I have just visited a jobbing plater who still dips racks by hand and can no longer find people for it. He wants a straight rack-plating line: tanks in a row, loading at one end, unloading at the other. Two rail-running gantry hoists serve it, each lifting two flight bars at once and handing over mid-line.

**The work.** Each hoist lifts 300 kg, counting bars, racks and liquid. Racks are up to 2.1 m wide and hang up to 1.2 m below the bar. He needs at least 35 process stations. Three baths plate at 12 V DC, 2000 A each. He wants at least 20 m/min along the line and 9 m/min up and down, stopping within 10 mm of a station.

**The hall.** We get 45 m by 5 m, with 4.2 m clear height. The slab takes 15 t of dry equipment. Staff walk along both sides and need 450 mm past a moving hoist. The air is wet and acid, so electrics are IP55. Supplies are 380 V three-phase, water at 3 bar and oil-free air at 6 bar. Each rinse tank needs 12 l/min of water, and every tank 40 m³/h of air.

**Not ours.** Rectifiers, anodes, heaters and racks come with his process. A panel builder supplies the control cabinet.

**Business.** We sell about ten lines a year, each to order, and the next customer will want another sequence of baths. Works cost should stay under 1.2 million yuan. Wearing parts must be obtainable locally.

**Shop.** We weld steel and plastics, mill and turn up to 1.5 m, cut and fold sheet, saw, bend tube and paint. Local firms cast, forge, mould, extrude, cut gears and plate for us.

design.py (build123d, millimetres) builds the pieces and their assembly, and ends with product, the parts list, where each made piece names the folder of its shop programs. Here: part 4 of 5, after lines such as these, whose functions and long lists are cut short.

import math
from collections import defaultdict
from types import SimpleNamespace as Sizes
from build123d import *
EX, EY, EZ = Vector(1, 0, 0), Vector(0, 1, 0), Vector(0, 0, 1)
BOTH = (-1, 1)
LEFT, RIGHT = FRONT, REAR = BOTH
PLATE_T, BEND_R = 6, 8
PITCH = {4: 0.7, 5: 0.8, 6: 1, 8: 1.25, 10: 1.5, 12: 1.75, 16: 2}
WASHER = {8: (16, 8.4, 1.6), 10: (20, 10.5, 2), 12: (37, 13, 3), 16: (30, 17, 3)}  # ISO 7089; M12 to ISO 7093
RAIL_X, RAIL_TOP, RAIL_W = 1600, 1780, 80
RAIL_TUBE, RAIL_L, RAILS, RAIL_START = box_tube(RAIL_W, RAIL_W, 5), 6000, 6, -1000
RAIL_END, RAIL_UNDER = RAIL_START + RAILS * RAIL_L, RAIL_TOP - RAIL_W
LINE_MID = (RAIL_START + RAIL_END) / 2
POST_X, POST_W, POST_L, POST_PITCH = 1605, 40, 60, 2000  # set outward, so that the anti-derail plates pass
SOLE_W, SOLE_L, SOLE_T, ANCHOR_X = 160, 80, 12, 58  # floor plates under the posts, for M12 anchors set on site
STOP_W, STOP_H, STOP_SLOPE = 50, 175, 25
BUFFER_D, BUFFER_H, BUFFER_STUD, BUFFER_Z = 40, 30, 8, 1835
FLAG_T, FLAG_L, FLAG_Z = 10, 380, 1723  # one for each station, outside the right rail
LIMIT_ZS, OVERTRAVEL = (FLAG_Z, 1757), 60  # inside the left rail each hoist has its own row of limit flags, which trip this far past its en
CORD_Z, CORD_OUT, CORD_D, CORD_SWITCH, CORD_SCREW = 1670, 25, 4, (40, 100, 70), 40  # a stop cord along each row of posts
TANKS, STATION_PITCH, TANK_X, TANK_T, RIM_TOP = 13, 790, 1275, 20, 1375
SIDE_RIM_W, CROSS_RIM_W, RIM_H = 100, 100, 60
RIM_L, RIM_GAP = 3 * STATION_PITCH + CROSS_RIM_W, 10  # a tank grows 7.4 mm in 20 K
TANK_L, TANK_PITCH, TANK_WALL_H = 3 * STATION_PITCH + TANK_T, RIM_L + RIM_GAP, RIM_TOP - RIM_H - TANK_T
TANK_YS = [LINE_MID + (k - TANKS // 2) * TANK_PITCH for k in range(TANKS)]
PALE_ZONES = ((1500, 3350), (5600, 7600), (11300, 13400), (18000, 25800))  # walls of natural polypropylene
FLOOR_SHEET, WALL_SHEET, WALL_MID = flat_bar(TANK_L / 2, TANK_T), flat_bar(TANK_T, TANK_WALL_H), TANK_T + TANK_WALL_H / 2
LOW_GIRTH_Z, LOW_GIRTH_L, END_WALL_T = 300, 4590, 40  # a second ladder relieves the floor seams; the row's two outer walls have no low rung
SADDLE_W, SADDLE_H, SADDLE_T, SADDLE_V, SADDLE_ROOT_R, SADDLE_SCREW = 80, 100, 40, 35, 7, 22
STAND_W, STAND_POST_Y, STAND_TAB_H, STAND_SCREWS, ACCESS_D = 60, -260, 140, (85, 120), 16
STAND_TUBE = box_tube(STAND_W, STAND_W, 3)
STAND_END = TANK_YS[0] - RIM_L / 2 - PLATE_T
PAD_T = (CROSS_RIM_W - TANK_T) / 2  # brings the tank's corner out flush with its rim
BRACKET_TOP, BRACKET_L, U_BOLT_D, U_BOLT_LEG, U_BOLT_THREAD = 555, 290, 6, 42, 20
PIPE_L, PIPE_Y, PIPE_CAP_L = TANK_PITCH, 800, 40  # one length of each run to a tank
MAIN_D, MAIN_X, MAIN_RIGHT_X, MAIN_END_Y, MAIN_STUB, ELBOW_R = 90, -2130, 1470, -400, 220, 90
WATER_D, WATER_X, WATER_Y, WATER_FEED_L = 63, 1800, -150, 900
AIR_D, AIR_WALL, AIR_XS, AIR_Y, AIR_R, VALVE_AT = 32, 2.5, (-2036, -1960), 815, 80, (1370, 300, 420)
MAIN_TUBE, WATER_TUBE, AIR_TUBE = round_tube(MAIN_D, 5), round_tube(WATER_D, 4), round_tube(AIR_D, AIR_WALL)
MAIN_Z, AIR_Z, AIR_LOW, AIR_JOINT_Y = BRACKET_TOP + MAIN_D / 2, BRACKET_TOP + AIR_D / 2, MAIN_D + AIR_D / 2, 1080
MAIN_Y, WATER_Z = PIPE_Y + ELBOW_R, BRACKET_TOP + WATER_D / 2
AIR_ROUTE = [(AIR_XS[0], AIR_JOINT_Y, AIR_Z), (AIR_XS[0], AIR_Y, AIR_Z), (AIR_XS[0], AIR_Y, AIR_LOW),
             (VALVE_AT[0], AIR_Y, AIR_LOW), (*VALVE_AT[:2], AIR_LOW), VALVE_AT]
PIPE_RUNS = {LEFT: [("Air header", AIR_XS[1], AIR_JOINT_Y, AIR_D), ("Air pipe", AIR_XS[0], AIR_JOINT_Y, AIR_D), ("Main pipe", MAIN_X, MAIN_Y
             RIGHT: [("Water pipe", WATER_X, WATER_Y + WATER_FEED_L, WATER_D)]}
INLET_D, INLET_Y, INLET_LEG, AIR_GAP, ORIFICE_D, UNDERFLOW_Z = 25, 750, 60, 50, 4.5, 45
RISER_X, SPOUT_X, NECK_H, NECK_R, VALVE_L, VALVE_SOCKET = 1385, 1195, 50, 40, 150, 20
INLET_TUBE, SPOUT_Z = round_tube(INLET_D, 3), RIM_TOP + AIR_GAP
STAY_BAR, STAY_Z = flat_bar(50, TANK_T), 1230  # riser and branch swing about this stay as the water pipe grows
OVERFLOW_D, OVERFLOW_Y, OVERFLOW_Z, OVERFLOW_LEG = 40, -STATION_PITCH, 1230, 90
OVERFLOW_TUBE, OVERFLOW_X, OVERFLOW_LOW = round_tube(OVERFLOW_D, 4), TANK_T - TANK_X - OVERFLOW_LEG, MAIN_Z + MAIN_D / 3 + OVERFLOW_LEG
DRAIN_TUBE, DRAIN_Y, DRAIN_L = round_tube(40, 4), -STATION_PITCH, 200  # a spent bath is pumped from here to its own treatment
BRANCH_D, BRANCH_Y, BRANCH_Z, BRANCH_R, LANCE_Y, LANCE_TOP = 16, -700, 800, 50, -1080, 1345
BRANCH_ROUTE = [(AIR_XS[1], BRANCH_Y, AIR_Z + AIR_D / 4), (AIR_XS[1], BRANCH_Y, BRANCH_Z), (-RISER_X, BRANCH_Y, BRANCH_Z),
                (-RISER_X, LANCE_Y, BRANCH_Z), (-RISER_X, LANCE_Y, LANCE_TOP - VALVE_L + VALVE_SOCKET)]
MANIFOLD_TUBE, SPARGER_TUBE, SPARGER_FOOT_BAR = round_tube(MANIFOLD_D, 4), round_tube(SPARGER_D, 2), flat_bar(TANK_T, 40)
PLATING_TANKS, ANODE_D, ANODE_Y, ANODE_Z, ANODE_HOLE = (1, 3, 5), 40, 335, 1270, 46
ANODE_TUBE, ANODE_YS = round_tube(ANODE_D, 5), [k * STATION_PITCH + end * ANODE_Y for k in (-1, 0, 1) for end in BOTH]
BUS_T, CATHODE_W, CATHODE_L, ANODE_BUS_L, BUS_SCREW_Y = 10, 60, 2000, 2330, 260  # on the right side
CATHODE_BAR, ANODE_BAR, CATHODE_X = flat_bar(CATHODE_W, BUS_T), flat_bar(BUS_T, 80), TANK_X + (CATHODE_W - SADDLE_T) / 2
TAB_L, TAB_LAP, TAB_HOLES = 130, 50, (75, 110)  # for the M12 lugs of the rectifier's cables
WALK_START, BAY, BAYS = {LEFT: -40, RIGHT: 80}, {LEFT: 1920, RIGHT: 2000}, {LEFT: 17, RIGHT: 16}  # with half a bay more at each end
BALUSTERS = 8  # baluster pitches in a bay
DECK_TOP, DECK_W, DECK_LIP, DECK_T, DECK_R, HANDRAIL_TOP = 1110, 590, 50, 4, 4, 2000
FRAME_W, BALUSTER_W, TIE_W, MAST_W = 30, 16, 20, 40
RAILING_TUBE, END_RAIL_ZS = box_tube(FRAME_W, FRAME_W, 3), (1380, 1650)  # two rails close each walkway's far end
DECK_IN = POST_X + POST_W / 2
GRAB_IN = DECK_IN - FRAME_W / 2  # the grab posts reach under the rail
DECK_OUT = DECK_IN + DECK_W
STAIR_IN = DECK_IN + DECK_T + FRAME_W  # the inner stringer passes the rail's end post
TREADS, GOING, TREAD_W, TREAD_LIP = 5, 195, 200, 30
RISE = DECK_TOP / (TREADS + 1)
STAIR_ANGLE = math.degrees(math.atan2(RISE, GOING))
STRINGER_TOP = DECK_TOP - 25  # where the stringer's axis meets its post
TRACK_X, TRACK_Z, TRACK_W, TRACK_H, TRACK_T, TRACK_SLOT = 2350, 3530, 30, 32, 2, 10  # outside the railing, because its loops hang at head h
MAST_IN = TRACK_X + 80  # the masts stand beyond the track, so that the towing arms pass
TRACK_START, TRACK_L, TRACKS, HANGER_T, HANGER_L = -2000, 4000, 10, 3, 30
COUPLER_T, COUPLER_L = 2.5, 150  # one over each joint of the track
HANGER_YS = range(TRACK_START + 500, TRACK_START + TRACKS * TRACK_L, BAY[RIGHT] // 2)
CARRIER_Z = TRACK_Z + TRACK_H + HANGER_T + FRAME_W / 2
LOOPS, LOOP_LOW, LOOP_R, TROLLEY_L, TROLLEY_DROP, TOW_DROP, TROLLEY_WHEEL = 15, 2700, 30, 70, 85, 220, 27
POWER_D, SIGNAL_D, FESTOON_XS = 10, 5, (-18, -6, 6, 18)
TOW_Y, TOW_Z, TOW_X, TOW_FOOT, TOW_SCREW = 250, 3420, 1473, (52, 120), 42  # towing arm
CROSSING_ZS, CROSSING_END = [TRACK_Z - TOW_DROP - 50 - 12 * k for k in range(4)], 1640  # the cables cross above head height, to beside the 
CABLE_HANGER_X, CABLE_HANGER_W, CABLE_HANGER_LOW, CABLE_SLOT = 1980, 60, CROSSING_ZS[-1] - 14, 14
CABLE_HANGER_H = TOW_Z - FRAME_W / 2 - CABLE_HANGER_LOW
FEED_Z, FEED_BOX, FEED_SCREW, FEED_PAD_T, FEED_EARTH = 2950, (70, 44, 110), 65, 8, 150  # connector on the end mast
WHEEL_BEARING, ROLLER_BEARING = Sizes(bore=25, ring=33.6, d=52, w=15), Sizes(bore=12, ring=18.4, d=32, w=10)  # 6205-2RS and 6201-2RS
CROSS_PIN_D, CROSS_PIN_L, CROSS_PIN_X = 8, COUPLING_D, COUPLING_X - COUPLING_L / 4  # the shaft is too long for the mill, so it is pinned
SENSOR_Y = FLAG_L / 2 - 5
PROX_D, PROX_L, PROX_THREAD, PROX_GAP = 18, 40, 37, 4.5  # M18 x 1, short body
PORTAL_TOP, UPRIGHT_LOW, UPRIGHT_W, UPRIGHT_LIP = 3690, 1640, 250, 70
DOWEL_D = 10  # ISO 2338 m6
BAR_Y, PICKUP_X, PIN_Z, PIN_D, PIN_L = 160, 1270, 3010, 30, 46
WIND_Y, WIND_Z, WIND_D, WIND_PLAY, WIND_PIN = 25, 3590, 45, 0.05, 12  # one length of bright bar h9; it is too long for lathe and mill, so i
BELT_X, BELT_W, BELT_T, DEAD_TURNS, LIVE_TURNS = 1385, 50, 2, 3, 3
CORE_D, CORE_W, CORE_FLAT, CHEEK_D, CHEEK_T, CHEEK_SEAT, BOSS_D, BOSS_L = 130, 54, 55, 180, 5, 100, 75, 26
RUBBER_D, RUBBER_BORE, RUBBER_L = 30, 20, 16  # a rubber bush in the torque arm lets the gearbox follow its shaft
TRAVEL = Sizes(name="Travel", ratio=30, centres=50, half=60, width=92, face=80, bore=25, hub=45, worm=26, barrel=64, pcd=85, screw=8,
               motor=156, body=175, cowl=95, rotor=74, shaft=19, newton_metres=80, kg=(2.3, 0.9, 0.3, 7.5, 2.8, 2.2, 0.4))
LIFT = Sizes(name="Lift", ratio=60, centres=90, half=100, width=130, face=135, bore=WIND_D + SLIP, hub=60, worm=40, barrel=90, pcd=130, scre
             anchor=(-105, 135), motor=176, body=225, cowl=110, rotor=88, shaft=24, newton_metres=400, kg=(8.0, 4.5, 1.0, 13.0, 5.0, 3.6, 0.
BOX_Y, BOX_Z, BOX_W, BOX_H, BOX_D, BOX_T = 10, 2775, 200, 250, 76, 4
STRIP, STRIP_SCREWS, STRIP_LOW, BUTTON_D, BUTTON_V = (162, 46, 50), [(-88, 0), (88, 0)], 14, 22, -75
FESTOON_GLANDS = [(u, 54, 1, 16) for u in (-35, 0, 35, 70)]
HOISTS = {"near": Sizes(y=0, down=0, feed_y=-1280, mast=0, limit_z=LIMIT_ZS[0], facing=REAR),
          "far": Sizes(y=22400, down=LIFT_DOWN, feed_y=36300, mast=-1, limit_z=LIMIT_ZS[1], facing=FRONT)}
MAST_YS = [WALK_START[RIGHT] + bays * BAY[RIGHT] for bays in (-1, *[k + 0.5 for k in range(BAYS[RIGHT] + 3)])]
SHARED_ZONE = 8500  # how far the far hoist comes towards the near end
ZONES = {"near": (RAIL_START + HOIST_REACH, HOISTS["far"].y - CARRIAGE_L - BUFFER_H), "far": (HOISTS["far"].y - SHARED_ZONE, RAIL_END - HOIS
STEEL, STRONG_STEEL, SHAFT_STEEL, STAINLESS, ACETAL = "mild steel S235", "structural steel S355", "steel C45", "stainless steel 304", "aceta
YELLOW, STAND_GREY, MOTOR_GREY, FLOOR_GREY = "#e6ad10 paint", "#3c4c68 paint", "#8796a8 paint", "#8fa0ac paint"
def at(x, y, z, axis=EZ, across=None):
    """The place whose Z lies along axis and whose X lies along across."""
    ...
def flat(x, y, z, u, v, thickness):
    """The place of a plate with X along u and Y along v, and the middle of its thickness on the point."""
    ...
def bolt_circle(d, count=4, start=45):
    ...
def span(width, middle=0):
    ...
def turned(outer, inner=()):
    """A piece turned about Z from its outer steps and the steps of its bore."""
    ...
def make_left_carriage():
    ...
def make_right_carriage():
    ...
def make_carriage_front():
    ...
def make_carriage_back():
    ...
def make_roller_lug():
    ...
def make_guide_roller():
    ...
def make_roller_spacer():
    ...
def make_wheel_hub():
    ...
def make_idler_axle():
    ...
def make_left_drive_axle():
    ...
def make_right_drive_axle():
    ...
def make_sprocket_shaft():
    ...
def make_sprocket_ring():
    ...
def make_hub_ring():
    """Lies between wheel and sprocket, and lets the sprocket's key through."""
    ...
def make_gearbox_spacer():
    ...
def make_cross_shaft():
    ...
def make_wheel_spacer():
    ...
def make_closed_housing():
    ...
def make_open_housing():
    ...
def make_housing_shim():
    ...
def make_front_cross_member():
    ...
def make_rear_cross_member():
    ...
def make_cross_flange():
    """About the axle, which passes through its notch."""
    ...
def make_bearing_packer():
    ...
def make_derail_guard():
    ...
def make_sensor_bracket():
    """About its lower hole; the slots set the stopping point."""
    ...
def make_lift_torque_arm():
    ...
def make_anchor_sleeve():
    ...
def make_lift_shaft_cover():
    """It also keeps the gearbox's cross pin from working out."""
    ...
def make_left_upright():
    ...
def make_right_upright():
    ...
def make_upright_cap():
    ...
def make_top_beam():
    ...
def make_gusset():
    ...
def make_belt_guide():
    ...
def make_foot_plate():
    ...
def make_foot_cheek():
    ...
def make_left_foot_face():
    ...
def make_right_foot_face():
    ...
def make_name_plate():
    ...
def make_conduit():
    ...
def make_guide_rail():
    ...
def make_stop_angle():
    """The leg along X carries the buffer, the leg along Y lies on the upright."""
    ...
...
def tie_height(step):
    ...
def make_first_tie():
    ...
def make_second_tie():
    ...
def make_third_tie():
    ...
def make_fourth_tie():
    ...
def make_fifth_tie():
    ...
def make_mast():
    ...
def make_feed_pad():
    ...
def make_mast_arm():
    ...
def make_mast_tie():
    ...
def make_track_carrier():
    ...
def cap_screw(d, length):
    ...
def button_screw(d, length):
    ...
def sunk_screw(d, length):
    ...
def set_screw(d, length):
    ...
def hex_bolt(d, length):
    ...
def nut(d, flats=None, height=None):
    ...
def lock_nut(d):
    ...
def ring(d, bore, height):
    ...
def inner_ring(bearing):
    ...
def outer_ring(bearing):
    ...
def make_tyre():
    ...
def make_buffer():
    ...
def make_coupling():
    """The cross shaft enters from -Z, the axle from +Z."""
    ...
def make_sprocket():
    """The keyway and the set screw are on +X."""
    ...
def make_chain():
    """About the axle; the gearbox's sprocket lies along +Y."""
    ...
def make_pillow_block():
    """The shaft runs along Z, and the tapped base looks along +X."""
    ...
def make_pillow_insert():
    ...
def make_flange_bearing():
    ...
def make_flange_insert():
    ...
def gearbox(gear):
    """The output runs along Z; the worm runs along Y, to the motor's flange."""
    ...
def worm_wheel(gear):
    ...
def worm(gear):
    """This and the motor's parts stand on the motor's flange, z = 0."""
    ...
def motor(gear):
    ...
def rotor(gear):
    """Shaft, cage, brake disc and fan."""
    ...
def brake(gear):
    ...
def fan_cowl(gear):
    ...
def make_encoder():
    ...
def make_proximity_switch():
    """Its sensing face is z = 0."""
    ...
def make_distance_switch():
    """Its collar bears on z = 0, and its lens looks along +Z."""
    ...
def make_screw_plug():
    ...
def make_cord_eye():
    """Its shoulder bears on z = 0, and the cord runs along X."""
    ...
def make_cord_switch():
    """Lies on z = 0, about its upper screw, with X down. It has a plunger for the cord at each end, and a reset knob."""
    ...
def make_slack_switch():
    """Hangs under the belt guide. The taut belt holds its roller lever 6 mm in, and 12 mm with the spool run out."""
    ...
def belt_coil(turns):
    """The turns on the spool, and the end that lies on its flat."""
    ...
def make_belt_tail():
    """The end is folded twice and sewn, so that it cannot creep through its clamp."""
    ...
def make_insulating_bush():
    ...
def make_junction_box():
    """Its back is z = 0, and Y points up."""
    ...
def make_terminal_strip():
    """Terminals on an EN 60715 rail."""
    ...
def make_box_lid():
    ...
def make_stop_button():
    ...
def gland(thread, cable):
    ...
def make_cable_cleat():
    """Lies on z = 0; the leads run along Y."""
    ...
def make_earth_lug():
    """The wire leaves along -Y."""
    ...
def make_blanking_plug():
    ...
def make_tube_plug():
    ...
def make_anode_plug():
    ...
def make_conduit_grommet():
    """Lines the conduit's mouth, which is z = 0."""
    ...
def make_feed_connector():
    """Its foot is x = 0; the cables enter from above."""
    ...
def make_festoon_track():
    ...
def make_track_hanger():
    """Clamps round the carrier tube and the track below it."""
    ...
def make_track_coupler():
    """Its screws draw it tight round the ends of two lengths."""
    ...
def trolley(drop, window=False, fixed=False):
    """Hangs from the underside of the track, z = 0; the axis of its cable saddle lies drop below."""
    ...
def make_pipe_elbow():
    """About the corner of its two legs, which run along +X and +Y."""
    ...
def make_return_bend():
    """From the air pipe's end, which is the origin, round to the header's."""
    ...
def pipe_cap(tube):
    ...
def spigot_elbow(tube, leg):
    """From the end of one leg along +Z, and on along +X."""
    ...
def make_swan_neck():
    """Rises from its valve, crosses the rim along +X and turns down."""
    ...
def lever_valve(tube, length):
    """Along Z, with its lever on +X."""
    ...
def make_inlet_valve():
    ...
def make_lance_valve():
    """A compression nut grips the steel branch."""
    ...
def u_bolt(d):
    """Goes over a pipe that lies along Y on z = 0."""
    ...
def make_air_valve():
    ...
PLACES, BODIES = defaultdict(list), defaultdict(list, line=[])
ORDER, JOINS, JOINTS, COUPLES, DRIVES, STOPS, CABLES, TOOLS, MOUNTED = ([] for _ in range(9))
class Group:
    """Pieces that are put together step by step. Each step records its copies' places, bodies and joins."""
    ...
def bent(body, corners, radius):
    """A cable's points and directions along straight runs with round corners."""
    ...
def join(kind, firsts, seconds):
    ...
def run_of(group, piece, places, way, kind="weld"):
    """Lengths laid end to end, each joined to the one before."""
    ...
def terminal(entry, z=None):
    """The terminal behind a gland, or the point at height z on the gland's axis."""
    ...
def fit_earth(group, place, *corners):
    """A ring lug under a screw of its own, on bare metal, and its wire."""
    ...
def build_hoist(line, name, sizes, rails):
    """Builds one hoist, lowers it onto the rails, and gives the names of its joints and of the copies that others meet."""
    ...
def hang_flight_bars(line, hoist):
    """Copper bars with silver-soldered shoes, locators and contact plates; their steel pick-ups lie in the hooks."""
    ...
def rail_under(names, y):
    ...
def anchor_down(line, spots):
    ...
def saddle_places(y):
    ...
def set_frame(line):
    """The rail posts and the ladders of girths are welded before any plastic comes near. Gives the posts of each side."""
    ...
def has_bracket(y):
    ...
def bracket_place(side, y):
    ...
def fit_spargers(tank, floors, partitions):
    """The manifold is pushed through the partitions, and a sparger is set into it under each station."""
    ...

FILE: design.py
def fit_busbars(tank):
    """Both are silver-soldered on the bench. The anode rails are then pushed through the tank's sides."""
    anodes, cathode, top = tank.part("anode rails"), tank.part("cathode bar"), RIM_TOP + BUS_T
    bar = anodes.put("Anode bar", at(TANK_X + BUS_T / 2, -ANODE_BUS_L / 2, ANODE_Z, EY))
    rails = anodes.put_all("Anode rail", [at(-TANK_X - BUS_T, y, ANODE_Z, EX) for y in ANODE_YS], EX * -50, solder=[bar])
    anodes.put("Bus tab", at(TANK_X + 1.5 * BUS_T, 0, ANODE_Z - ANODE_BAR["h"] / 2 + TAB_LAP, -EZ, EY), EX * 50, solder=[bar])
    tank.take(anodes, EX * 2700)
    for side in BOTH:
        join("press", tank.screw("Anode plug", [(side * (TANK_X + BUS_T), y, ANODE_Z) for y in ANODE_YS], EX * side * 50), rails)
    bar = cathode.put("Cathode bar", at(CATHODE_X, -CATHODE_L / 2, top - BUS_T / 2, EY))
    cathode.put_all("Contact saddle", tank_saddles(RIGHT), EZ * 50, solder=[bar])
    cathode.put("Bus tab", at(CATHODE_X + CATHODE_W / 2 - TAB_LAP, 0, top + BUS_T / 2, EX), solder=[bar])
    tank.take(cathode, EZ * 100)
    for x, z, way in ((TANK_X + BUS_T, ANODE_Z, EX), (CATHODE_X, top, EZ)):
        for piece, rise in (("Washer M8", 0), ("Screw M8x30", WASHER[8][2])):
            tank.screw(piece, [Vector(x, y, z) + way * rise for y in span(2 * BUS_SCREW_Y)], way * 50)


def tank_saddles(side):
    return [place for k in (-1, 0, 1) for place in saddle_places(k * STATION_PITCH) if place.position.X * side > 0]


def set_tank(line, number):
    """Each tank is one bath with three stations, extrusion-welded from polypropylene sheet. Gives what its pipes are joined to."""
    y, plating, rim = TANK_YS[number], number in PLATING_TANKS, RIM_TOP - RIM_H / 2
    tank, kind = Group(f"tank {number + 1}", origin=(0, y, 0)), "bath" if plating else "tank"
    wall_ys, outer_end = [(k - 1.5) * STATION_PITCH for k in range(4)], {0: FRONT, TANKS - 1: REAR}.get(number)
    pale = {v: any(a < y + v < b for a, b in PALE_ZONES) for v in wall_ys}

    def cross_wall(piece, v, sides):
        return tank.put(piece, at(TANK_T - TANK_X, v, WALL_MID, EX), EZ * RIM_TOP, weld=[*sides, floors[v > 0]])

    floors = run_of(tank, "Tank floor", [at(-TANK_X, v, TANK_T / 2, EX) for v in span(TANK_L / 2)], EZ * 50)
    MOUNTED.extend(floors)  # a tank only stands on the hall's floor, between its girths
    left = tank.put(f"Left {kind} side", at(TANK_T / 2 - TANK_X, -TANK_L / 2, WALL_MID, EY), EZ * 50, weld=floors)
    walls = {v: cross_wall("Pale partition" if pale[v] else "Partition", v, [left]) for v in wall_ys[1:3]}
    lance = fit_spargers(tank, floors, list(walls.values()))
    right = tank.put(f"Right {kind} side", at(TANK_X - TANK_T / 2, -TANK_L / 2, WALL_MID, EY), EX * 50, weld=[*floors, *walls.values()])
    for end, v in zip(BOTH, wall_ys[::3]):
        if end == outer_end:
            walls[v] = cross_wall("End wall", end * (TANK_L - END_WALL_T) / 2, [left, right])
        else:
            walls[v] = cross_wall("Pale tank wall" if pale[v] else "Tank wall", v, [left, right])
    outlet = None if plating else tank.put("Overflow elbow", at(TANK_T - TANK_X, OVERFLOW_Y, OVERFLOW_Z, -EX, -EZ), EX * -100, weld=[left])
    tank.put("Riser stay", at(TANK_X, INLET_Y, STAY_Z - TANK_T, EX), EX * 50, weld=[right])
    for v in wall_ys:
        tank.put("Pale cross rim" if pale[v] else "Cross rim", at(SIDE_RIM_W / 2 - TANK_X, v, rim, EX), weld=[walls[v]])
    for side, wall in zip(BOTH, (left, right)):
        live = plating and side == RIGHT
        bar = tank.put("Cathode rim" if live else "Side rim", at(side * TANK_X, -RIM_L / 2, rim, EY), EZ * 50, weld=[wall])
        if live:
            fit_busbars(tank)
        else:
            tank.put_all("Saddle", tank_saddles(side), EZ * 50, weld=[bar])
        if outer_end:
            place = at(side * TANK_X, outer_end * (TANK_L + PAD_T) / 2, RIM_TOP - STAND_TAB_H, EZ, EY * -outer_end)
            tank.put("Stand pad", place, EY * outer_end * 80, weld=[wall])
    line.take(tank, EZ * 1800)
    line.put("Drain valve", at(TANK_X - TANK_T, y + DRAIN_Y, UNDERFLOW_Z, EX, EZ), EX * 500, weld=[right])
    return Sizes(y=y, lance=lance, outlet=outlet)


def set_stands(line):
    """A loading stand at the near end, and its like for unloading at the far end."""
    for y, inward in ((0, EY), (2 * LINE_MID, -EY)):
        post_y, tab_y = y + inward.Y * STAND_POST_Y, y + inward.Y * STAND_END
        for x in span(2 * TANK_X):
            stand = Group(f"stand at {x:g}, {y:g}")
            sole, = anchor_down(stand, [(x, post_y)])
            post = stand.put("Stand post", at(x, post_y, SOLE_T, EZ, inward), weld=[sole])
            beam = stand.put("Stand beam", at(x, post_y, RIM_TOP - STAND_W / 2, inward, EZ), weld=[post])
            stand.put("Stand tab", flat(x, tab_y + inward.Y * PLATE_T / 2, RIM_TOP, EX, EZ, PLATE_T), inward * 50, weld=[beam])
            line.take(stand, EZ * 300)
            line.screw("Screw M8x25", [(x, tab_y, RIM_TOP - drop) for drop in STAND_SCREWS], inward * -40)
        line.put_all("Stand saddle", saddle_places(y), EZ * 50)
        screws = [(x, y + end * BAR_Y + k * SADDLE_SCREW, RIM_TOP - STAND_TUBE["wall"]) for x in span(2 * TANK_X) for end in BOTH for k in BOTH]
        line.screw("Screw M8x25", screws, EZ * -150)


POST_YS = [RAIL_START + POST_L / 2, *range(RAIL_START + POST_PITCH, RAIL_END, POST_PITCH), RAIL_END - POST_L / 2]
STATION_YS = [0, *[y + k * STATION_PITCH for y in TANK_YS for k in (-1, 0, 1)], 2 * LINE_MID]


def set_runway(line, side, posts):
    """Rail joints lie over posts, and are welded and ground flush."""
    x = side * RAIL_X
    rails = run_of(line, "Rail", [at(x, RAIL_START + k * RAIL_L, RAIL_TOP - RAIL_W / 2, EY) for k in range(RAILS)], EZ * 100)
    join("weld", posts, [rail_under(rails, y) for y in POST_YS])
    join("weld", posts[RAIL_L // POST_PITCH::RAIL_L // POST_PITCH], rails[:-1])
    stops = [line.put("End stop", at(x, y + end * STOP_W / 2, RAIL_UNDER, EZ, EY * -end), EY * end * 50, weld=[rail])
             for y, end, rail in ((RAIL_START, FRONT, rails[0]), (RAIL_END, REAR, rails[-1]))]
    spots = [(y, FLAG_Z) for y in STATION_YS if side == RIGHT]  # each station's flag is set to its saddles before it is welded
    if side == LEFT:
        for name, (first, last) in ZONES.items():
            served = [y for y in STATION_YS if first < y < last]
            spots += [(y + SENSOR_Y + end * (OVERTRAVEL + FLAG_L / 2), HOISTS[name].limit_z) for end, y in zip(BOTH, (served[0], served[-1]))]
    flags = line.put_all("Rail flag", [at(x + (RAIL_W + FLAG_T) / 2, y - FLAG_L / 2, z, EY) for y, z in spots], EX * 50)
    join("weld", flags, [rail_under(rails, y) for y, _ in spots])
    buffer, = line.screw("Buffer", [(x, RAIL_START, BUFFER_Z)], EY * 30)
    return Sizes(posts=posts, rails=rails, buffer=buffer, far_stop=stops[1])


def set_stair(line, side, y, uprights):
    """Two stringers tied back to the leg and the first railing post, with folded treads between them."""
    front, slope = y - FRAME_W / 2, math.radians(STAIR_ANGLE)
    uphill, square = Vector(0, math.cos(slope), math.sin(slope)), Vector(0, -math.sin(slope), math.cos(slope))
    ties = defaultdict(list)
    for upright_name, edge, out in zip(uprights, (STAIR_IN, DECK_OUT), BOTH):
        place = at(side * (edge + out * FRAME_W / 2), front - STRINGER_TOP / math.tan(slope), 0, uphill, square)
        stringer = line.put("Stringer", place, EY * -50, weld=[upright_name])
        for step, word in enumerate(("First", "Second", "Third", "Fourth", "Fifth"), 1):
            place = at(side * (edge + out * TIE_W / 2), front, tie_height(step), -EY, EZ)
            ties[step].append(line.put(f"{word} tie", place, EX * -side * out * 60, weld=[upright_name, stringer]))
    line.put("Stair brace", at(side * STAIR_IN, y, BRACKET_TOP - FRAME_W / 2, EX * side), EY * 60, weld=uprights)
    for step in range(TREADS, 0, -1):
        line.put("Tread", at(side * (STAIR_IN + DECK_OUT) / 2, front - step * GOING + TREAD_W / 2, DECK_TOP - step * RISE, -EZ), weld=ties[step])


def set_walkway(line, side, runway):
    """The deck is welded to the rail posts on its inner side, and to the railing posts on its outer side."""
    start, bay, out, hand = WALK_START[side], BAY[side], EX * side, "Left" if side == LEFT else "Right"
    ys = [start, *[start + (k + 0.5) * bay for k in range(BAYS[side] + 1)], start + (BAYS[side] + 1) * bay]
    posts, foot = {}, MAST_YS[:1] if side == RIGHT else []  # the right handrail runs on past the stair, to a post by the first mast
    bracket_ys = [y for y in (ys if side == LEFT else POST_YS) if has_bracket(y)]
    for y in [*foot, *ys]:
        place = Pos(side * (DECK_OUT + FRAME_W / 2), y, 0)
        if side == LEFT and y in bracket_ys:  # it comes with its bracket welded on, which slides under the pipes
            post = Group(f"railing post at {y:g}")
            posts[y] = post.put("Railing post", place)
            post.put("Left pipe bracket", bracket_place(LEFT, y), EX * 50, weld=[posts[y]])
            line.take(post, out * 400)
        else:
            posts[y] = line.put("Railing post", place, out * 100)
    MOUNTED.extend(posts.values())  # welded to plates that are cast into the hall's floor
    leg = line.put("Stair leg", Pos(side * (STAIR_IN - FRAME_W / 2), start, 0))
    set_stair(line, side, start, [leg, posts[start]])

    decks = []
    for y0, y1 in zip(ys, ys[1:]):
        short, first, last = y1 - y0 < bay, y0 == ys[0], y1 == ys[-1]
        a, b = y0 - first * FRAME_W / 2, y1 + last * FRAME_W / 2
        origin, along = (b, -EY) if last else (a, EY)
        panel = Group(f"deck from {posts[y0]}")
        deck = panel.put(f"{hand} end deck" if short else f"{hand} deck", at(side * (DECK_IN + DECK_W / 2), origin, DECK_TOP, -EZ, along),
                         weld=[posts[y0], posts[y1], *[post for y, post in zip(POST_YS, runway.posts) if a <= y < b]])
        panel.put("Deck bearer", at(side * (DECK_IN + DECK_T), a + FRAME_W / 2, DECK_TOP - DECK_T - DECK_R - FRAME_W / 2, out), EZ * -60,
                  weld=[deck, leg] if first else [deck])
        line.take(panel, EZ * 300)
        decks.append(deck)
    join("weld", decks, decks[1:])
    for k, end in ((0, FRONT), (-1, REAR)):
        grab = line.put("Grab post", Pos(side * (GRAB_IN + FRAME_W / 2), ys[k], DECK_TOP), EY * end * 100, weld=[decks[k], runway.rails[k]])
    line.put_all("End rail", [at(side * (GRAB_IN + FRAME_W), ys[-1], z, out) for z in END_RAIL_ZS], EY * 100, weld=[grab, posts[ys[-1]]])
    for y0, y1, deck in zip([*foot, *ys], ys if foot else ys[1:], [*[None] * len(foot), *decks]):
        place = at(side * (DECK_OUT + FRAME_W / 2), y0 + FRAME_W / 2, HANDRAIL_TOP - FRAME_W / 2, EY)
        handrail = line.put(f"{hand} end handrail" if y1 - y0 < bay else f"{hand} handrail", place, out * 80, weld=[posts[y0], posts[y1]])
        if deck:
            spots = [y0 + k * bay / BALUSTERS for k in range(1, round(BALUSTERS * (y1 - y0) / bay))]
            line.put_all("Baluster", [Pos(side * (DECK_OUT + BALUSTER_W / 2), y, DECK_TOP - DECK_LIP) for y in spots], out * 80, weld=[deck, handrail])
    plugs = line.put_all("Tube plug", [Pos(side * (DECK_OUT + FRAME_W / 2), y, HANDRAIL_TOP) for y in posts], EZ * 50)
    join("press", plugs, posts.values())
    return Sizes(posts=posts, brackets=bracket_ys)


def close_air_line(line, runs):
    """The riser passes in front of the first tank, to the valve where the works air is connected."""
    line.put("Return bend", Pos(AIR_XS[0], AIR_JOINT_Y + TANKS * PIPE_L, AIR_Z), EY * 400, weld=[runs["Air pipe"][-1], runs["Air header"][-1]])
    riser = line.put("Air riser", Pos(AIR_ROUTE[0]), [EY * -50, EZ * 1700], weld=runs["Air pipe"][:1])
    line.put("Air valve", Pos(VALVE_AT), EZ * 1600, weld=[riser])


def close_main(line, last):
    """The main passes in front of the first tank, to where the site's drain is connected."""
    heading, low = -EY, MAIN_D / 2
    for piece, corner, onward, way in (("Main drop", (MAIN_X, PIPE_Y, MAIN_Z), -EZ, -EY), ("Main crossing", (MAIN_X, PIPE_Y, low), EX, -EY),
                                       ("Main return", (MAIN_RIGHT_X, PIPE_Y, low), -EY, EX), ("Main outlet", (MAIN_RIGHT_X, MAIN_END_Y, low), -EX, EZ)):
        elbow = line.put("Pipe elbow", flat(*corner, -heading, onward, 0), way * 600, weld=[last])
        last, heading = line.put(piece, at(*(Vector(corner) + onward * ELBOW_R), onward), way * 600, weld=[elbow]), onward


def lay_pipes(line):
    """Each length is butt-welded to the one before, on trestles, while the run is still free to slide. Gives the runs."""
    runs = defaultdict(list)
    for side in BOTH:
        for piece, x, start, d in PIPE_RUNS[side]:
            z = BRACKET_TOP + d / 2
            for k in range(TANKS):
                plain = piece == "Main pipe" and k in PLATING_TANKS
                runs[piece].append(line.put("Plain main pipe" if plain else piece, at(x, start + k * PIPE_L, z, EY), EX * side * 600, weld=runs[piece][-1:]))
            if piece == "Air pipe":
                close_air_line(line, runs)
            else:
                end, y, out = (0, start, -EY) if piece == "Air header" else (-1, start + TANKS * PIPE_L, EY)
                line.put(f"{piece} cap", at(x, y, z, out), out * 400, weld=[runs[piece][end]])
    line.put("Water feed", at(WATER_X, WATER_Y, WATER_Z, EY), EX * 600, weld=runs["Water pipe"][:1])
    close_main(line, runs["Main pipe"][0])
    return runs


def connect_tank(line, tank, water, air, main):
    """The branches are built up from the runs to the tank."""
    def fuse(last, *fittings):
        for piece, place, way in fittings:
            last = line.put(piece, place, way, weld=[last])
        return last

    y, above = tank.y + INLET_Y, EZ * 1200
    fuse(water, ("Inlet pipe", at(RISER_X + INLET_LEG, y, WATER_Z, EX), [EX * -20, above]),
         ("Inlet elbow", at(RISER_X + INLET_LEG, y, WATER_Z, -EX, EZ), [EY * -60, above]),
         ("Inlet riser", Pos(RISER_X, y, WATER_Z + INLET_LEG), above),
         ("Inlet valve", Pos(RISER_X, y, SPOUT_Z - VALVE_L), above),
         ("Swan neck", at(RISER_X, y, SPOUT_Z, EZ, -EX), above))
    if tank.outlet:
        y = tank.y + OVERFLOW_Y
        drop = fuse(main, ("Overflow elbow", Pos(MAIN_X, y, OVERFLOW_LOW - OVERFLOW_LEG), above),
                    ("Overflow pipe", at(MAIN_X + OVERFLOW_LEG, y, OVERFLOW_LOW, EX), above),
                    ("Overflow elbow", at(OVERFLOW_X - OVERFLOW_LEG, y, OVERFLOW_LOW, EX, EZ), [EZ * 100, EX * -900]),
                    ("Overflow drop", Pos(OVERFLOW_X, y, OVERFLOW_LOW + OVERFLOW_LEG), EX * -900))
        join("weld", [drop], [tank.outlet])
    y = tank.y + LANCE_Y
    branch = fuse(air, ("Air branch", Pos(0, tank.y, 0) * Pos(BRANCH_ROUTE[0]), above))
    valve = line.put("Lance valve", at(-RISER_X, y, LANCE_TOP - VALVE_L, EZ, -EX), above, clamp=[branch])
    line.put("Swan neck", Pos(-RISER_X, y, LANCE_TOP), above, weld=[valve, tank.lance])


def string_stop_cord(line, side):
    """It runs past both stands and the whole walkway. The switch's lead goes along the floor, by the last tank's foot, to the far connector."""
    out, face, x, y = EX * side, side * DECK_IN, side * (DECK_IN + CORD_OUT), POST_YS[-1]
    line.put_all("Cord eye", [at(face, v, CORD_Z, out) for v in POST_YS[:-1]], out * 50)
    line.put("Cord switch", at(face, y, CORD_Z, out, -EZ), out * 50)
    line.screw("Screw M6x45", [(face + side * CORD_SWITCH[0], y, CORD_Z - drop) for drop in (0, CORD_SCREW)], out * 60)
    line.lead(CORD_D, (x, POST_YS[0], CORD_Z), (x, y - CORD_SWITCH[1] / 2 - 15, CORD_Z), finish="red plastic")
    post, floor, cross = face + side * SIGNAL_D, SIGNAL_D / 2, TANK_YS[-1] + RIM_L / 2
    socket, mast = MAST_IN - FEED_PAD_T - FEED_BOX[0] / 2 + side * SIGNAL_D, MAST_YS[-1] - 12
    down = [(x, y, CORD_Z - (CORD_SCREW + CORD_SWITCH[2]) / 2), (x, y, CORD_Z - 90), (post, y, CORD_Z - 150), (post, y, 80), (post, y - 100, floor)]
    across = [(post, cross, floor), (socket, cross, floor)] if side == LEFT else [(socket, y - 100, floor)]
    line.lead(SIGNAL_D, *down, *across, (socket, mast, floor), (socket, mast, FEED_Z - FEED_BOX[2] / 2))


def clip_pipes(line, side, brackets, runs):
    """A U-bolt holds each run on every third bracket."""
    ys = brackets[1::3]
    for piece, x, start, d in PIPE_RUNS[side]:
        clips = line.put_all(f"U-bolt {d}", [Pos(x, y, BRACKET_TOP) for y in ys], [EZ * 150, EY * -60, EX * side * 700])
        join("clamp", clips, [runs[piece][int((y - start) // PIPE_L)] for y in ys])
        line.screw("Nut M6", [(leg, y, BRACKET_TOP - FRAME_W) for y in ys for leg in span(d + U_BOLT_D, x)], EZ * -30)


def set_masts(line, posts):
    """They stand outside the right railing, and are tied to its posts at handrail height."""
    masts = {y: line.put("Mast", Pos(MAST_IN + MAST_W / 2, y, 0), EX * 100) for y in MAST_YS}
    MOUNTED.extend(masts.values())
    for y in MAST_YS:
        if y in posts:
            line.put("Mast tie", at(DECK_OUT + FRAME_W, y, HANDRAIL_TOP - FRAME_W / 2, EX), weld=[posts[y], masts[y]])
    return masts


def hang_track(line, masts):
    """The hangers are slid along the carrier, and the track through the hangers. Each length is pushed into the coupler of the one before."""
    carriers, tracks = [], []
    for y in [TRACK_START + k * TRACK_L for k in range(TRACKS)]:
        length = Group(f"festoon track from {y}")
        carriers.append(length.put("Track carrier", at(TRACK_X, y, CARRIER_Z, EY)))
        hangers = [length.put("Track hanger", Pos(TRACK_X, v, TRACK_Z), EY * TRACK_L, clamp=carriers[-1:]) for v in HANGER_YS if y <= v < y + TRACK_L]
        tracks.append(length.put("Festoon track", Pos(TRACK_X, y, TRACK_Z), EY * TRACK_L, clamp=hangers))
        if len(tracks) > 1:
            line.put("Track coupler", Pos(TRACK_X, y, TRACK_Z), EY * COUPLER_L, clamp=tracks[-2:])
        line.take(length, [EY * COUPLER_L, EZ * 200])
    join("weld", carriers, carriers[1:])
    arms = line.put_all("Mast arm", [at(MAST_IN, y, CARRIER_Z, -EX) for y in MAST_YS], EZ * 100)
    join("weld", arms, [masts[y] for y in MAST_YS])
    join("weld", arms, [carriers[int((y - TRACK_START) // TRACK_L)] for y in MAST_YS])
    return tracks


def hang_festoon(line, hoist, tracks, masts):
    """The trolleys go in at the fed end of the track; the towing arm then goes through the window of the first."""
    tow_y, mast_y = hoist.y + TOW_Y, MAST_YS[hoist.mast]
    onward = 1 if tow_y > hoist.feed_y else -1
    mouth = TRACK_START - 100 if onward > 0 else TRACK_START + TRACKS * TRACK_L + 100
    ys = [hoist.feed_y + (tow_y - hoist.feed_y) * k / LOOPS for k in range(LOOPS + 1)]
    bodies = ["line", *[f"{hoist.body} trolley {k}" for k in range(1, LOOPS + 1)]]
    trolleys = {}
    for k in range(LOOPS, 0, -1):
        trolleys[k] = line.put("Towing trolley" if k == LOOPS else "Cable trolley", Pos(TRACK_X, ys[k], TRACK_Z), EY * (mouth - ys[k]), bodies[k])
        JOINTS.append({"name": bodies[k], "type": "slide", "on": "line", "moves": bodies[k], "at": (TRACK_X, ys[k], TRACK_Z), "axis": (0, 1, 0),
                       "range": [end * k / LOOPS for end in hoist.slide["range"]]})
    COUPLES.extend({"follows": bodies[k], "drive": hoist.travel, "ratio": k / LOOPS, "cable": True} for k in range(1, LOOPS))
    line.put("End clamp", Pos(TRACK_X, ys[0], TRACK_Z), EY * (mouth - ys[0]), clamp=[tracks[hoist.mast]])
    pad, socket = MAST_IN - FEED_PAD_T, MAST_IN - FEED_PAD_T - FEED_BOX[0] / 2
    line.put("Feed pad", at(pad, mast_y, FEED_Z, EX), EX * -50, weld=[masts[mast_y]])
    line.put("Feed connector", Pos(pad, mast_y, FEED_Z), EX * -50)
    line.screw("Screw M5x10", [(pad - BOX_T, mast_y, FEED_Z + k * FEED_SCREW) for k in BOTH], EX * -100)
    fit_earth(line, at(pad, mast_y, FEED_Z - FEED_EARTH, -EX), *[(socket, mast_y, FEED_Z - FEED_BOX[2] / 2 - drop) for drop in (20, 0)])

    arm, root = Group(f"{hoist.body} towing arm", hoist.body, (0, hoist.y, 0)), UPRIGHT_W / 2 + PLATE_T
    foot = arm.put("Tow foot", at(TOW_X, root, TOW_Z, -EY))
    stub = arm.put("Tow stub", at(TOW_X, root, TOW_Z, EY), EY * 50, weld=[foot])
    finger = arm.put("Tow arm", at(TOW_X, TOW_Y, TOW_Z, EX), EX * 50, weld=[stub])
    middle = (CABLE_HANGER_X, TOW_Y + onward * LOOP_R / 2, CABLE_HANGER_LOW + CABLE_HANGER_H / 2)
    arm.put("Cable hanger", flat(*middle, EY * onward, EZ, PLATE_T), EZ * -100, weld=[finger])
    COUPLES.append({"follows": bodies[-1], "drive": hoist.travel, "ratio": 1, "between": [trolleys[LOOPS], finger]})
    line.take(arm, [EX * -70, EY * 200])
    line.screw("Screw M6x12", [arm.point(TOW_X, root, TOW_Z + k * TOW_SCREW) for k in BOTH], EY * 30, hoist.body)

    # A bunched loop is a narrow U; a spread one is half an ellipse of the same length.
    belly, hanging = abs(ys[1] - ys[0]) / 2 - LOOP_R, TRACK_Z - TROLLEY_DROP - LOOP_LOW - LOOP_R
    low = TRACK_Z - TROLLEY_DROP - (hanging if belly < LOOP_R else math.sqrt(2 * (2 * hanging / math.pi + LOOP_R) ** 2 - belly ** 2))
    for k, (offset, entry) in enumerate(zip(FESTOON_XS, FESTOON_GLANDS)):
        x, plug_x, level = TRACK_X + offset, socket + offset, FEED_Z + 150 + 15 * k
        rise, fall = ys[0] - onward * LOOP_R, tow_y + onward * LOOP_R
        through = bent("line", [(plug_x, mast_y, FEED_Z + FEED_BOX[2] / 2 - 20), (plug_x, mast_y, level), (x, rise, level),
                                (x, rise, TRACK_Z - TROLLEY_DROP)], 4 * POWER_D)[:-1]
        for body, y in zip(bodies, ys):
            top = TRACK_Z - (TOW_DROP if y == ys[-1] else TROLLEY_DROP)
            if y != ys[0]:
                through.append([body, (x, y - onward * belly, low), (0, 0, 1) if belly < LOOP_R else (0, onward, 0)])
            through += [[body, (x, y - onward * LOOP_R, top), (0, 0, 1)], [body, (x, y, top + LOOP_R), (0, onward, 0)],
                        [body, (x, y + onward * LOOP_R, top), (0, 0, -1)]]
            if y != ys[-1]:
                through.append([body, (x, y + onward * belly, low), (0, 0, -1) if belly < LOOP_R else (0, onward, 0)])
        level, end_x, cross_z = BOX_Z + BOX_H / 2 + 150 - 15 * k, CROSSING_END + 15 * k, CROSSING_ZS[k]
        through += bent(hoist.body, [(x, fall, top), (x, fall, cross_z), (end_x, fall, cross_z), (end_x, fall, level),
                                     arm.point(*terminal(entry, level)), arm.point(*terminal(entry))], 4 * POWER_D)[1:]
        CABLES.append({"d": POWER_D, "finish": "black rubber", "through": through})


def build_line():
    line = Group("line")
    posts = set_frame(line)
    tanks = [set_tank(line, number) for number in range(TANKS)]
    runs = lay_pipes(line)
    for tank, *lengths in zip(tanks, runs["Water pipe"], runs["Air header"], runs["Main pipe"]):
        connect_tank(line, tank, *lengths)
    set_stands(line)
    runways = {side: set_runway(line, side, posts[side]) for side in BOTH}
    walkways = {side: set_walkway(line, side, runways[side]) for side in BOTH}
    masts = set_masts(line, walkways[RIGHT].posts)
    for side in BOTH:
        clip_pipes(line, side, walkways[side].brackets, runs)
        string_stop_cord(line, side)
    near, far = [build_hoist(line, name, sizes, {side: runways[side].rails for side in BOTH}) for name, sizes in HOISTS.items()]

    # Inward, each hoist's limit flag cuts its drive before its festoon is taut. The only solid stop there is the other hoist, where it stands
    far.slide["after"] = {near.travel: near.slide["range"][1] - SHARED_ZONE}
    meeting = [near.buffers[RIGHT], far.ends[RIGHT, FRONT]]
    for hoist, pairs in ((near, ([near.ends[RIGHT, FRONT], runways[RIGHT].buffer], meeting)), (far, (meeting, [far.buffers[RIGHT], runways[RIGHT].far_stop]))):
        STOPS.extend({"joint": hoist.travel, "at": end, "between": pair} for end, pair in zip(hoist.slide["range"], pairs))

    tracks = hang_track(line, masts)
    for hoist in (near, far):
        hang_festoon(line, hoist, tracks, masts)
    hang_flight_bars(line, near)
    ORDER.extend(line.steps)


def copies(piece, shape):
    return [place * shape for place in PLACES[piece]]


def made(folder, material=STEEL, finish=YELLOW, **more):
    return {"folder": folder, "material": material, "finish": finish, **more}


def bought(name, finish, material, grams, *threads):
    return {"bought": name, "finish": finish, "material": material, "grams": grams, "threads": list(threads)}


def thread(d, start, way, length, pitch=None, male=False):
    return {"male": male, "d": d, "pitch": pitch or PITCH[d], "from": tuple(start), "to": tuple(Vector(start) + way * length)}


def u_bolt_piece(d, grams):
    legs = [thread(U_BOLT_D, (x, 0, U_BOLT_THREAD - U_BOLT_LEG), -EZ, U_BOLT_THREAD, male=True) for x in span(d + U_BOLT_D)]
    return bought(f"U-bolt pipe clip M6 for {d} mm pipe", "stainless steel", STAINLESS, grams, *legs)


def gearmotor_pieces(gear, name):
    faces = [thread(gear.screw, (u, v, k * gear.width / 2), EZ * -k, 2 * gear.screw) for k in BOTH for u, v in bolt_circle(gear.pcd)]
    parts = (("gearbox", MOTOR_GREY, "aluminium A380"), ("worm wheel", "bronze", "phosphor bronze"), ("worm", "steel", SHAFT_STEEL),
             ("motor", MOTOR_GREY, "aluminium A380"), ("rotor", "steel", SHAFT_STEEL), ("brake", "blackened steel", STEEL), ("fan cowl", MOTOR_GREY, STEEL))
    return {f"{gear.name} {part}": bought(name, finish, material, 1000 * kg, *(faces if part == "gearbox" else []))
            for (part, finish, material), kg in zip(parts, gear.kg)}


if __name__ == "__main__":
    build_line()
    assembly = Compound(children=[
        *copies("Left carriage", make_left_carriage()),  # Left carriage
        *copies("Right carriage", make_right_carriage()),  # Right carriage
        *copies("Carriage front", make_carriage_front()),  # Carriage front
        *copies("Carriage back", make_carriage_back()),  # Carriage back
        *copies("Roller lug", make_roller_lug()),  # Roller lug
        *copies("Guide roller", make_guide_roller()),  # Guide roller
        *copies("Roller spacer", make_roller_spacer()),  # Roller spacer
        *copies("Wheel hub", make_wheel_hub()),  # Wheel hub
        *copies("Idler axle", make_idler_axle()),  # Idler axle
        *copies("Left drive axle", make_left_drive_axle()),  # Left drive axle
        *copies("Right drive axle", make_right_drive_axle()),  # Right drive axle
        *copies("Sprocket shaft", make_sprocket_shaft()),  # Sprocket shaft
        *copies("Sprocket ring", make_sprocket_ring()),  # Sprocket ring
        *copies("Hub ring", make_hub_ring()),  # Hub ring
        *copies("Gearbox spacer", make_gearbox_spacer()),  # Gearbox spacer
        *copies("Cross shaft", make_cross_shaft()),  # Cross shaft
        *copies("Wheel spacer", make_wheel_spacer()),  # Wheel spacer
        *copies("Closed housing", make_closed_housing()),  # Closed housing
        *copies("Open housing", make_open_housing()),  # Open housing
        *copies("Housing shim", make_housing_shim()),  # Housing shim
        *copies("Front cross member", make_front_cross_member()),  # Front cross member
        *copies("Rear cross member", make_rear_cross_member()),  # Rear cross member
        *copies("Cross flange", make_cross_flange()),  # Cross flange
        *copies("Bearing packer", make_bearing_packer()),  # Bearing packer
        *copies("Derail guard", make_derail_guard()),  # Derail guard
        *copies("Sensor bracket", make_sensor_bracket()),  # Sensor bracket
        *copies("Lift torque arm", make_lift_torque_arm()),  # Lift torque arm
        *copies("Anchor sleeve", make_anchor_sleeve()),  # Anchor sleeve
        *copies("Lift shaft cover", make_lift_shaft_cover()),  # Lift shaft cover
        *copies("Left upright", make_left_upright()),  # Left upright
        *copies("Right upright", make_right_upright()),  # Right upright
        *copies("Upright cap", make_upright_cap()),  # Upright cap
        *copies("Top beam", make_top_beam()),  # Top beam
        *copies("Gusset", make_gusset()),  # Gusset
        *copies("Belt guide", make_belt_guide()),  # Belt guide
        *copies("Foot plate", make_foot_plate()),  # Foot plate
        *copies("Foot cheek", make_foot_cheek()),  # Foot cheek
        *copies("Left foot face", make_left_foot_face()),  # Left foot face
        *copies("Right foot face", make_right_foot_face()),  # Right foot face
        *copies("Name plate", make_name_plate()),  # Name plate
        *copies("Conduit", make_conduit()),  # Conduit
        *copies("Guide rail", make_guide_rail()),  # Guide rail
        *copies("Stop angle", make_stop_angle()),  # Stop angle
        *copies("Winding shaft", make_winding_shaft()),  # Winding shaft
        *copies("Spool", make_spool()),  # Spool
        *copies("Spool cheek", make_spool_cheek()),  # Spool cheek
        *copies("Belt keeper", make_belt_keeper()),  # Belt keeper
        *copies("Tow foot", make_tow_foot()),  # Tow foot
        *copies("Tow stub", make_tow_stub()),  # Tow stub
        *copies("Tow arm", make_tow_arm()),  # Tow arm
        *copies("Cable hanger", make_cable_hanger()),  # Cable hanger
        *copies("Lift beam", make_lift_beam()),  # Lift beam
        *copies("Beam head", make_beam_head()),  # Beam head
        *copies("Head cap", make_head_cap()),  # Head cap
        *copies("Slider plate", make_slider_plate()),  # Slider plate
        *copies("Switch vane", make_switch_vane()),  # Switch vane
        *copies("Slider", make_slider()),  # Slider
        *copies("Slider shim", make_slider_shim()),  # Slider shim
        *copies("Hanger post", make_hanger_post()),  # Hanger post
        *copies("Hanger strut", make_hanger_strut()),  # Hanger strut
        *copies("Hanger base", make_hanger_base()),  # Hanger base
        *copies("Hook", make_hook()),  # Hook
        *copies("Hook insulator", make_hook_insulator()),  # Hook insulator
        *copies("Belt lug", make_belt_lug()),  # Belt lug
        *copies("Belt clamp", make_belt_clamp()),  # Belt clamp
        *copies("Clamp plate", make_clamp_plate()),  # Clamp plate
        *copies("Flight bar", make_flight_bar()),  # Flight bar
        *copies("Bar shoe", make_bar_shoe()),  # Bar shoe
        *copies("Bar locator", make_bar_locator()),  # Bar locator
        *copies("Contact plate", make_contact_plate()),  # Contact plate
        *copies("Pickup foot", make_pickup_foot()),  # Pickup foot
        *copies("Pickup post", make_pickup_post()),  # Pickup post
        *copies("Pickup pin", make_pickup_pin()),  # Pickup pin
        *copies("Pin collar", make_pin_collar()),  # Pin collar
        *copies("Rail", make_rail()),  # Rail
        *copies("Rail post", make_rail_post()),  # Rail post
        *copies("Sole plate", make_sole_plate()),  # Sole plate
        *copies("End stop", make_end_stop()),  # End stop
        *copies("Rail flag", make_rail_flag()),  # Rail flag
        *copies("Left tank side", make_left_tank_side()),  # Left tank side
        *copies("Right tank side", make_right_tank_side()),  # Right tank side
        *copies("Left bath side", make_left_bath_side()),  # Left bath side
        *copies("Right bath side", make_right_bath_side()),  # Right bath side
        *copies("Partition", make_partition()),  # Partition
        *copies("Side girth", make_side_girth()),  # Side girth
        *copies("Low side girth", make_low_side_girth()),  # Low side girth
        *copies("Cross girth", make_cross_girth()),  # Cross girth

        *copies("Girth tie", make_girth_tie()),  # Girth tie
        *copies("Tank floor", make_tank_floor()),  # Tank floor
        *copies("Tank wall", make_tank_wall()),  # Tank wall
        *copies("End wall", make_end_wall()),  # End wall
        *copies("Side rim", make_side_rim()),  # Side rim
        *copies("Cross rim", make_cross_rim()),  # Cross rim
        *copies("Saddle", make_saddle()),  # Saddle
        *copies("Cathode rim", make_cathode_rim()),  # Cathode rim
        *copies("Contact saddle", make_contact_saddle()),  # Contact saddle
        *copies("Cathode bar", make_cathode_bar()),  # Cathode bar
        *copies("Anode bar", make_anode_bar()),  # Anode bar
        *copies("Anode rail", make_anode_rail()),  # Anode rail
        *copies("Bus tab", make_bus_tab()),  # Bus tab
        *copies("Stand saddle", make_stand_saddle()),  # Stand saddle
        *copies("Stand post", make_stand_post()),  # Stand post
        *copies("Stand beam", make_stand_beam()),  # Stand beam
        *copies("Stand tab", make_stand_tab()),  # Stand tab
        *copies("Stand pad", make_stand_pad()),  # Stand pad
        *copies("Left pipe bracket", make_left_pipe_bracket()),  # Left pipe bracket
        *copies("Right pipe bracket", make_right_pipe_bracket()),  # Right pipe bracket
        *copies("Main drop", make_main_drop()),  # Main drop
        *copies("Main crossing", make_main_crossing()),  # Main crossing
        *copies("Main return", make_main_return()),  # Main return
        *copies("Main outlet", make_main_outlet()),  # Main outlet
        *copies("Main pipe", make_main_pipe()),  # Main pipe
        *copies("Plain main pipe", make_plain_main_pipe()),  # Plain main pipe
        *copies("Water feed", make_water_feed()),  # Water feed
        *copies("Water pipe", make_water_pipe()),  # Water pipe
        *copies("Inlet pipe", make_inlet_pipe()),  # Inlet pipe
        *copies("Inlet riser", make_inlet_riser()),  # Inlet riser
        *copies("Riser stay", make_riser_stay()),  # Riser stay
        *copies("Overflow drop", make_overflow_drop()),  # Overflow drop
        *copies("Overflow pipe", make_overflow_pipe()),  # Overflow pipe
        *copies("Air lance", make_air_lance()),  # Air lance
        *copies("Air manifold", make_air_manifold()),  # Air manifold
        *copies("Sparger", make_sparger()),  # Sparger
        *copies("Sparger foot", make_sparger_foot()),  # Sparger foot
        *copies("Air branch", make_air_branch()),  # Air branch
        *copies("Air header", make_air_header()),  # Air header
        *copies("Air pipe", make_air_pipe()),  # Air pipe
        *copies("Air riser", make_air_riser()),  # Air riser
        *copies("Left deck", make_left_deck()),  # Left deck
        *copies("Right deck", make_right_deck()),  # Right deck
        *copies("Left end deck", make_left_end_deck()),  # Left end deck
        *copies("Right end deck", make_right_end_deck()),  # Right end deck
        *copies("Tread", make_tread()),  # Tread
        *copies("Deck bearer", make_deck_bearer()),  # Deck bearer
        *copies("End rail", make_end_rail()),  # End rail
        *copies("Stair leg", make_stair_leg()),  # Stair leg
        *copies("Left handrail", make_left_handrail()),  # Left handrail
        *copies("Right handrail", make_right_handrail()),  # Right handrail
        *copies("Left end handrail", make_left_end_handrail()),  # Left end handrail
        *copies("Right end handrail", make_right_end_handrail()),  # Right end handrail
        *copies("Stringer", make_stringer()),  # Stringer
        *copies("Stair brace", make_stair_brace()),  # Stair brace
        *copies("Baluster", make_baluster()),  # Baluster
        *copies("First tie", make_first_tie()),  # First tie
        *copies("Second tie", make_second_tie()),  # Second tie
        *copies("Third tie", make_third_tie()),  # Third tie
        *copies("Fourth tie", make_fourth_tie()),  # Fourth tie
        *copies("Fifth tie", make_fifth_tie()),  # Fifth tie
        *copies("Mast", make_mast()),  # Mast
        *copies("Grab post", make_grab_post()),  # Grab post
        *copies("Railing post", make_railing_post()),  # Railing post
        *copies("Feed pad", make_feed_pad()),  # Feed pad
        *copies("Mast arm", make_mast_arm()),  # Mast arm
        *copies("Mast tie", make_mast_tie()),  # Mast tie
        *copies("Track carrier", make_track_carrier()),  # Track carrier
        *copies("Pale tank wall", make_tank_wall()),  # Pale tank wall
        *copies("Pale partition", make_partition()),  # Pale partition
        *copies("Pale cross rim", make_cross_rim()),  # Pale cross rim
        *copies("Travel gearbox", gearbox(TRAVEL)),  # Travel gearbox
        *copies("Travel worm wheel", worm_wheel(TRAVEL)),  # Travel worm wheel
        *copies("Travel worm", worm(TRAVEL)),  # Travel worm
        *copies("Travel motor", motor(TRAVEL)),  # Travel motor
        *copies("Travel rotor", rotor(TRAVEL)),  # Travel rotor
        *copies("Travel brake", brake(TRAVEL)),  # Travel brake
        *copies("Travel fan cowl", fan_cowl(TRAVEL)),  # Travel fan cowl
        *copies("Lift gearbox", gearbox(LIFT)),  # Lift gearbox
        *copies("Lift worm wheel", worm_wheel(LIFT)),  # Lift worm wheel
        *copies("Lift worm", worm(LIFT)),  # Lift worm
        *copies("Lift motor", motor(LIFT)),  # Lift motor
        *copies("Lift rotor", rotor(LIFT)),  # Lift rotor
        *copies("Lift brake", brake(LIFT)),  # Lift brake
        *copies("Lift fan cowl", fan_cowl(LIFT)),  # Lift fan cowl
        *copies("Encoder", make_encoder()),  # Encoder
        *copies("Lift encoder", make_encoder()),  # Lift encoder
        *copies("Wheel bearing inner", inner_ring(WHEEL_BEARING)),  # Wheel bearing inner
        *copies("Wheel bearing outer", outer_ring(WHEEL_BEARING)),  # Wheel bearing outer
        *copies("Roller bearing inner", inner_ring(ROLLER_BEARING)),  # Roller bearing inner
        *copies("Roller bearing outer", outer_ring(ROLLER_BEARING)),  # Roller bearing outer
        *copies("Tyre", make_tyre()),  # Tyre
        *copies("Chain", make_chain()),  # Chain
        *copies("Sprocket", make_sprocket()),  # Sprocket
        *copies("Coupling", make_coupling()),  # Coupling
        *copies("Pillow block", make_pillow_block()),  # Pillow block
        *copies("Pillow insert", make_pillow_insert()),  # Pillow insert
        *copies("Flange bearing", make_flange_bearing()),  # Flange bearing
        *copies("Flange insert", make_flange_insert()),  # Flange insert
        *copies("Belt coil", belt_coil(DEAD_TURNS + LIVE_TURNS)),  # Belt coil
        *copies("Belt dead turns", belt_coil(DEAD_TURNS)),  # Belt dead turns
        *copies("Belt tail", make_belt_tail()),  # Belt tail
        *copies("Buffer", make_buffer()),  # Buffer
        *copies("Anchor bush", ring(RUBBER_D, RUBBER_BORE, RUBBER_L)),  # Anchor bush
        *copies("Insulating bush", make_insulating_bush()),  # Insulating bush
        *copies("Proximity switch", make_proximity_switch()),  # Proximity switch
        *copies("Switch nut", nut(PROX_D, 24, 4)),  # Switch nut
        *copies("Slack belt switch", make_slack_switch()),  # Slack belt switch
        *copies("Distance switch", make_distance_switch()),  # Distance switch
        *copies("Screw plug", make_screw_plug()),  # Screw plug
        *copies("Cord switch", make_cord_switch()),  # Cord switch
        *copies("Cord eye", make_cord_eye()),  # Cord eye
        *copies("Junction box", make_junction_box()),  # Junction box
        *copies("Terminal strip", make_terminal_strip()),  # Terminal strip
        *copies("Box lid", make_box_lid()),  # Box lid
        *copies("Stop button", make_stop_button()),  # Stop button
        *copies("Button nut", nut(BUTTON_D, 28, 6)),  # Button nut
        *copies("Gland M16", gland(16, POWER_D)),  # Gland M16
        *copies("Gland M12", gland(12, SIGNAL_D)),  # Gland M12
        *copies("Conduit grommet", make_conduit_grommet()),  # Conduit grommet
        *copies("Feed connector", make_feed_connector()),  # Feed connector
        *copies("Festoon track", make_festoon_track()),  # Festoon track
        *copies("Track hanger", make_track_hanger()),  # Track hanger
        *copies("Track coupler", make_track_coupler()),  # Track coupler
        *copies("Cable trolley", trolley(TROLLEY_DROP)),  # Cable trolley
        *copies("Towing trolley", trolley(TOW_DROP, window=True)),  # Towing trolley
        *copies("End clamp", trolley(TROLLEY_DROP, fixed=True)),  # End clamp
        *copies("Pipe elbow", make_pipe_elbow()),  # Pipe elbow
        *copies("Weld nut M10", nut(10, 17, 8)),  # Weld nut M10
        *copies("U-bolt 90", u_bolt(MAIN_D)),  # U-bolt 90
        *copies("U-bolt 63", u_bolt(WATER_D)),  # U-bolt 63
        *copies("U-bolt 32", u_bolt(AIR_D)),  # U-bolt 32
        *copies("Return bend", make_return_bend()),  # Return bend
        *copies("Main pipe cap", pipe_cap(MAIN_TUBE)),  # Main pipe cap
        *copies("Water pipe cap", pipe_cap(WATER_TUBE)),  # Water pipe cap
        *copies("Air header cap", pipe_cap(AIR_TUBE)),  # Air header cap
        *copies("Inlet valve", make_inlet_valve()),  # Inlet valve
        *copies("Lance valve", make_lance_valve()),  # Lance valve
        *copies("Drain valve", lever_valve(DRAIN_TUBE, DRAIN_L)),  # Drain valve
        *copies("Swan neck", make_swan_neck()),  # Swan neck
        *copies("Inlet elbow", spigot_elbow(INLET_TUBE, INLET_LEG)),  # Inlet elbow
        *copies("Overflow elbow", spigot_elbow(OVERFLOW_TUBE, OVERFLOW_LEG)),  # Overflow elbow
        *copies("Manifold cap", pipe_cap(MANIFOLD_TUBE)),  # Manifold cap
        *copies("Sparger cap", pipe_cap(SPARGER_TUBE)),  # Sparger cap
        *copies("Cable cleat", make_cable_cleat()),  # Cable cleat
        *copies("Earth lug", make_earth_lug()),  # Earth lug
        *copies("Blanking plug", make_blanking_plug()),  # Blanking plug
        *copies("Tube plug", make_tube_plug()),  # Tube plug
        *copies("Anode plug", make_anode_plug()),  # Anode plug
        *copies("Air valve", make_air_valve()),  # Air valve
        *copies("Screw M4x12", cap_screw(4, 12)),  # Screw M4x12
        *copies("Screw M5x10", cap_screw(5, 10)),  # Screw M5x10
        *copies("Screw M5x16", cap_screw(5, 16)),  # Screw M5x16
        *copies("Screw M5x30", cap_screw(5, 30)),  # Screw M5x30
        *copies("Screw M6x8", cap_screw(6, 8)),  # Screw M6x8
        *copies("Screw M6x12", cap_screw(6, 12)),  # Screw M6x12
        *copies("Screw M6x14", cap_screw(6, 14)),  # Screw M6x14
        *copies("Screw M6x16", cap_screw(6, 16)),  # Screw M6x16
        *copies("Screw M6x45", cap_screw(6, 45)),  # Screw M6x45
        *copies("Screw M8x25", cap_screw(8, 25)),  # Screw M8x25
        *copies("Screw M8x30", cap_screw(8, 30)),  # Screw M8x30
        *copies("Screw M10x25", cap_screw(10, 25)),  # Screw M10x25
        *copies("Screw M12x35", cap_screw(12, 35)),  # Screw M12x35
        *copies("Sunk screw M6x20", sunk_screw(6, 20)),  # Sunk screw M6x20
        *copies("Sunk screw M6x30", sunk_screw(6, 30)),  # Sunk screw M6x30
        *copies("Button screw M4x6", button_screw(4, 6)),  # Button screw M4x6
        *copies("Set screw M6x6", set_screw(6, 6)),  # Set screw M6x6
        *copies("Set screw M8x10", set_screw(8, 10)),  # Set screw M8x10
        *copies("Bolt M8x45", hex_bolt(8, 45)),  # Bolt M8x45
        *copies("Bolt M10x25", hex_bolt(10, 25)),  # Bolt M10x25
        *copies("Bolt M10x35", hex_bolt(10, 35)),  # Bolt M10x35
        *copies("Bolt M10x70", hex_bolt(10, 70)),  # Bolt M10x70
        *copies("Bolt M12x65", hex_bolt(12, 65)),  # Bolt M12x65
        *copies("Bolt M12x70", hex_bolt(12, 70)),  # Bolt M12x70
        *copies("Bolt M16x25", hex_bolt(16, 25)),  # Bolt M16x25
        *copies("Bolt M16x45", hex_bolt(16, 45)),  # Bolt M16x45
        *copies("Nut M6", nut(6)),  # Nut M6
        *copies("Nut M12", nut(12)),  # Nut M12
        *copies("Lock nut M12", lock_nut(12)),  # Lock nut M12
        *copies("Lock nut M16", lock_nut(16)),  # Lock nut M16
        *copies("Washer M8", ring(*WASHER[8])),  # Washer M8
        *copies("Washer M10", ring(*WASHER[10])),  # Washer M10
        *copies("Washer M12", ring(*WASHER[12])),  # Washer M12
        *copies("Washer M16", ring(*WASHER[16])),  # Washer M16
        *copies("Spring pin", ring(CROSS_PIN_D, 5, CROSS_PIN_L)),  # Spring pin
        *copies("Spool pin", ring(WIND_PIN, 7, BOSS_D)),  # Spool pin
        *copies("Gearbox pin", ring(WIND_PIN, 7, LIFT.hub)),  # Gearbox pin
        *copies("Dowel 10x20", turned([(DOWEL_D, 20)])),  # Dowel 10x20
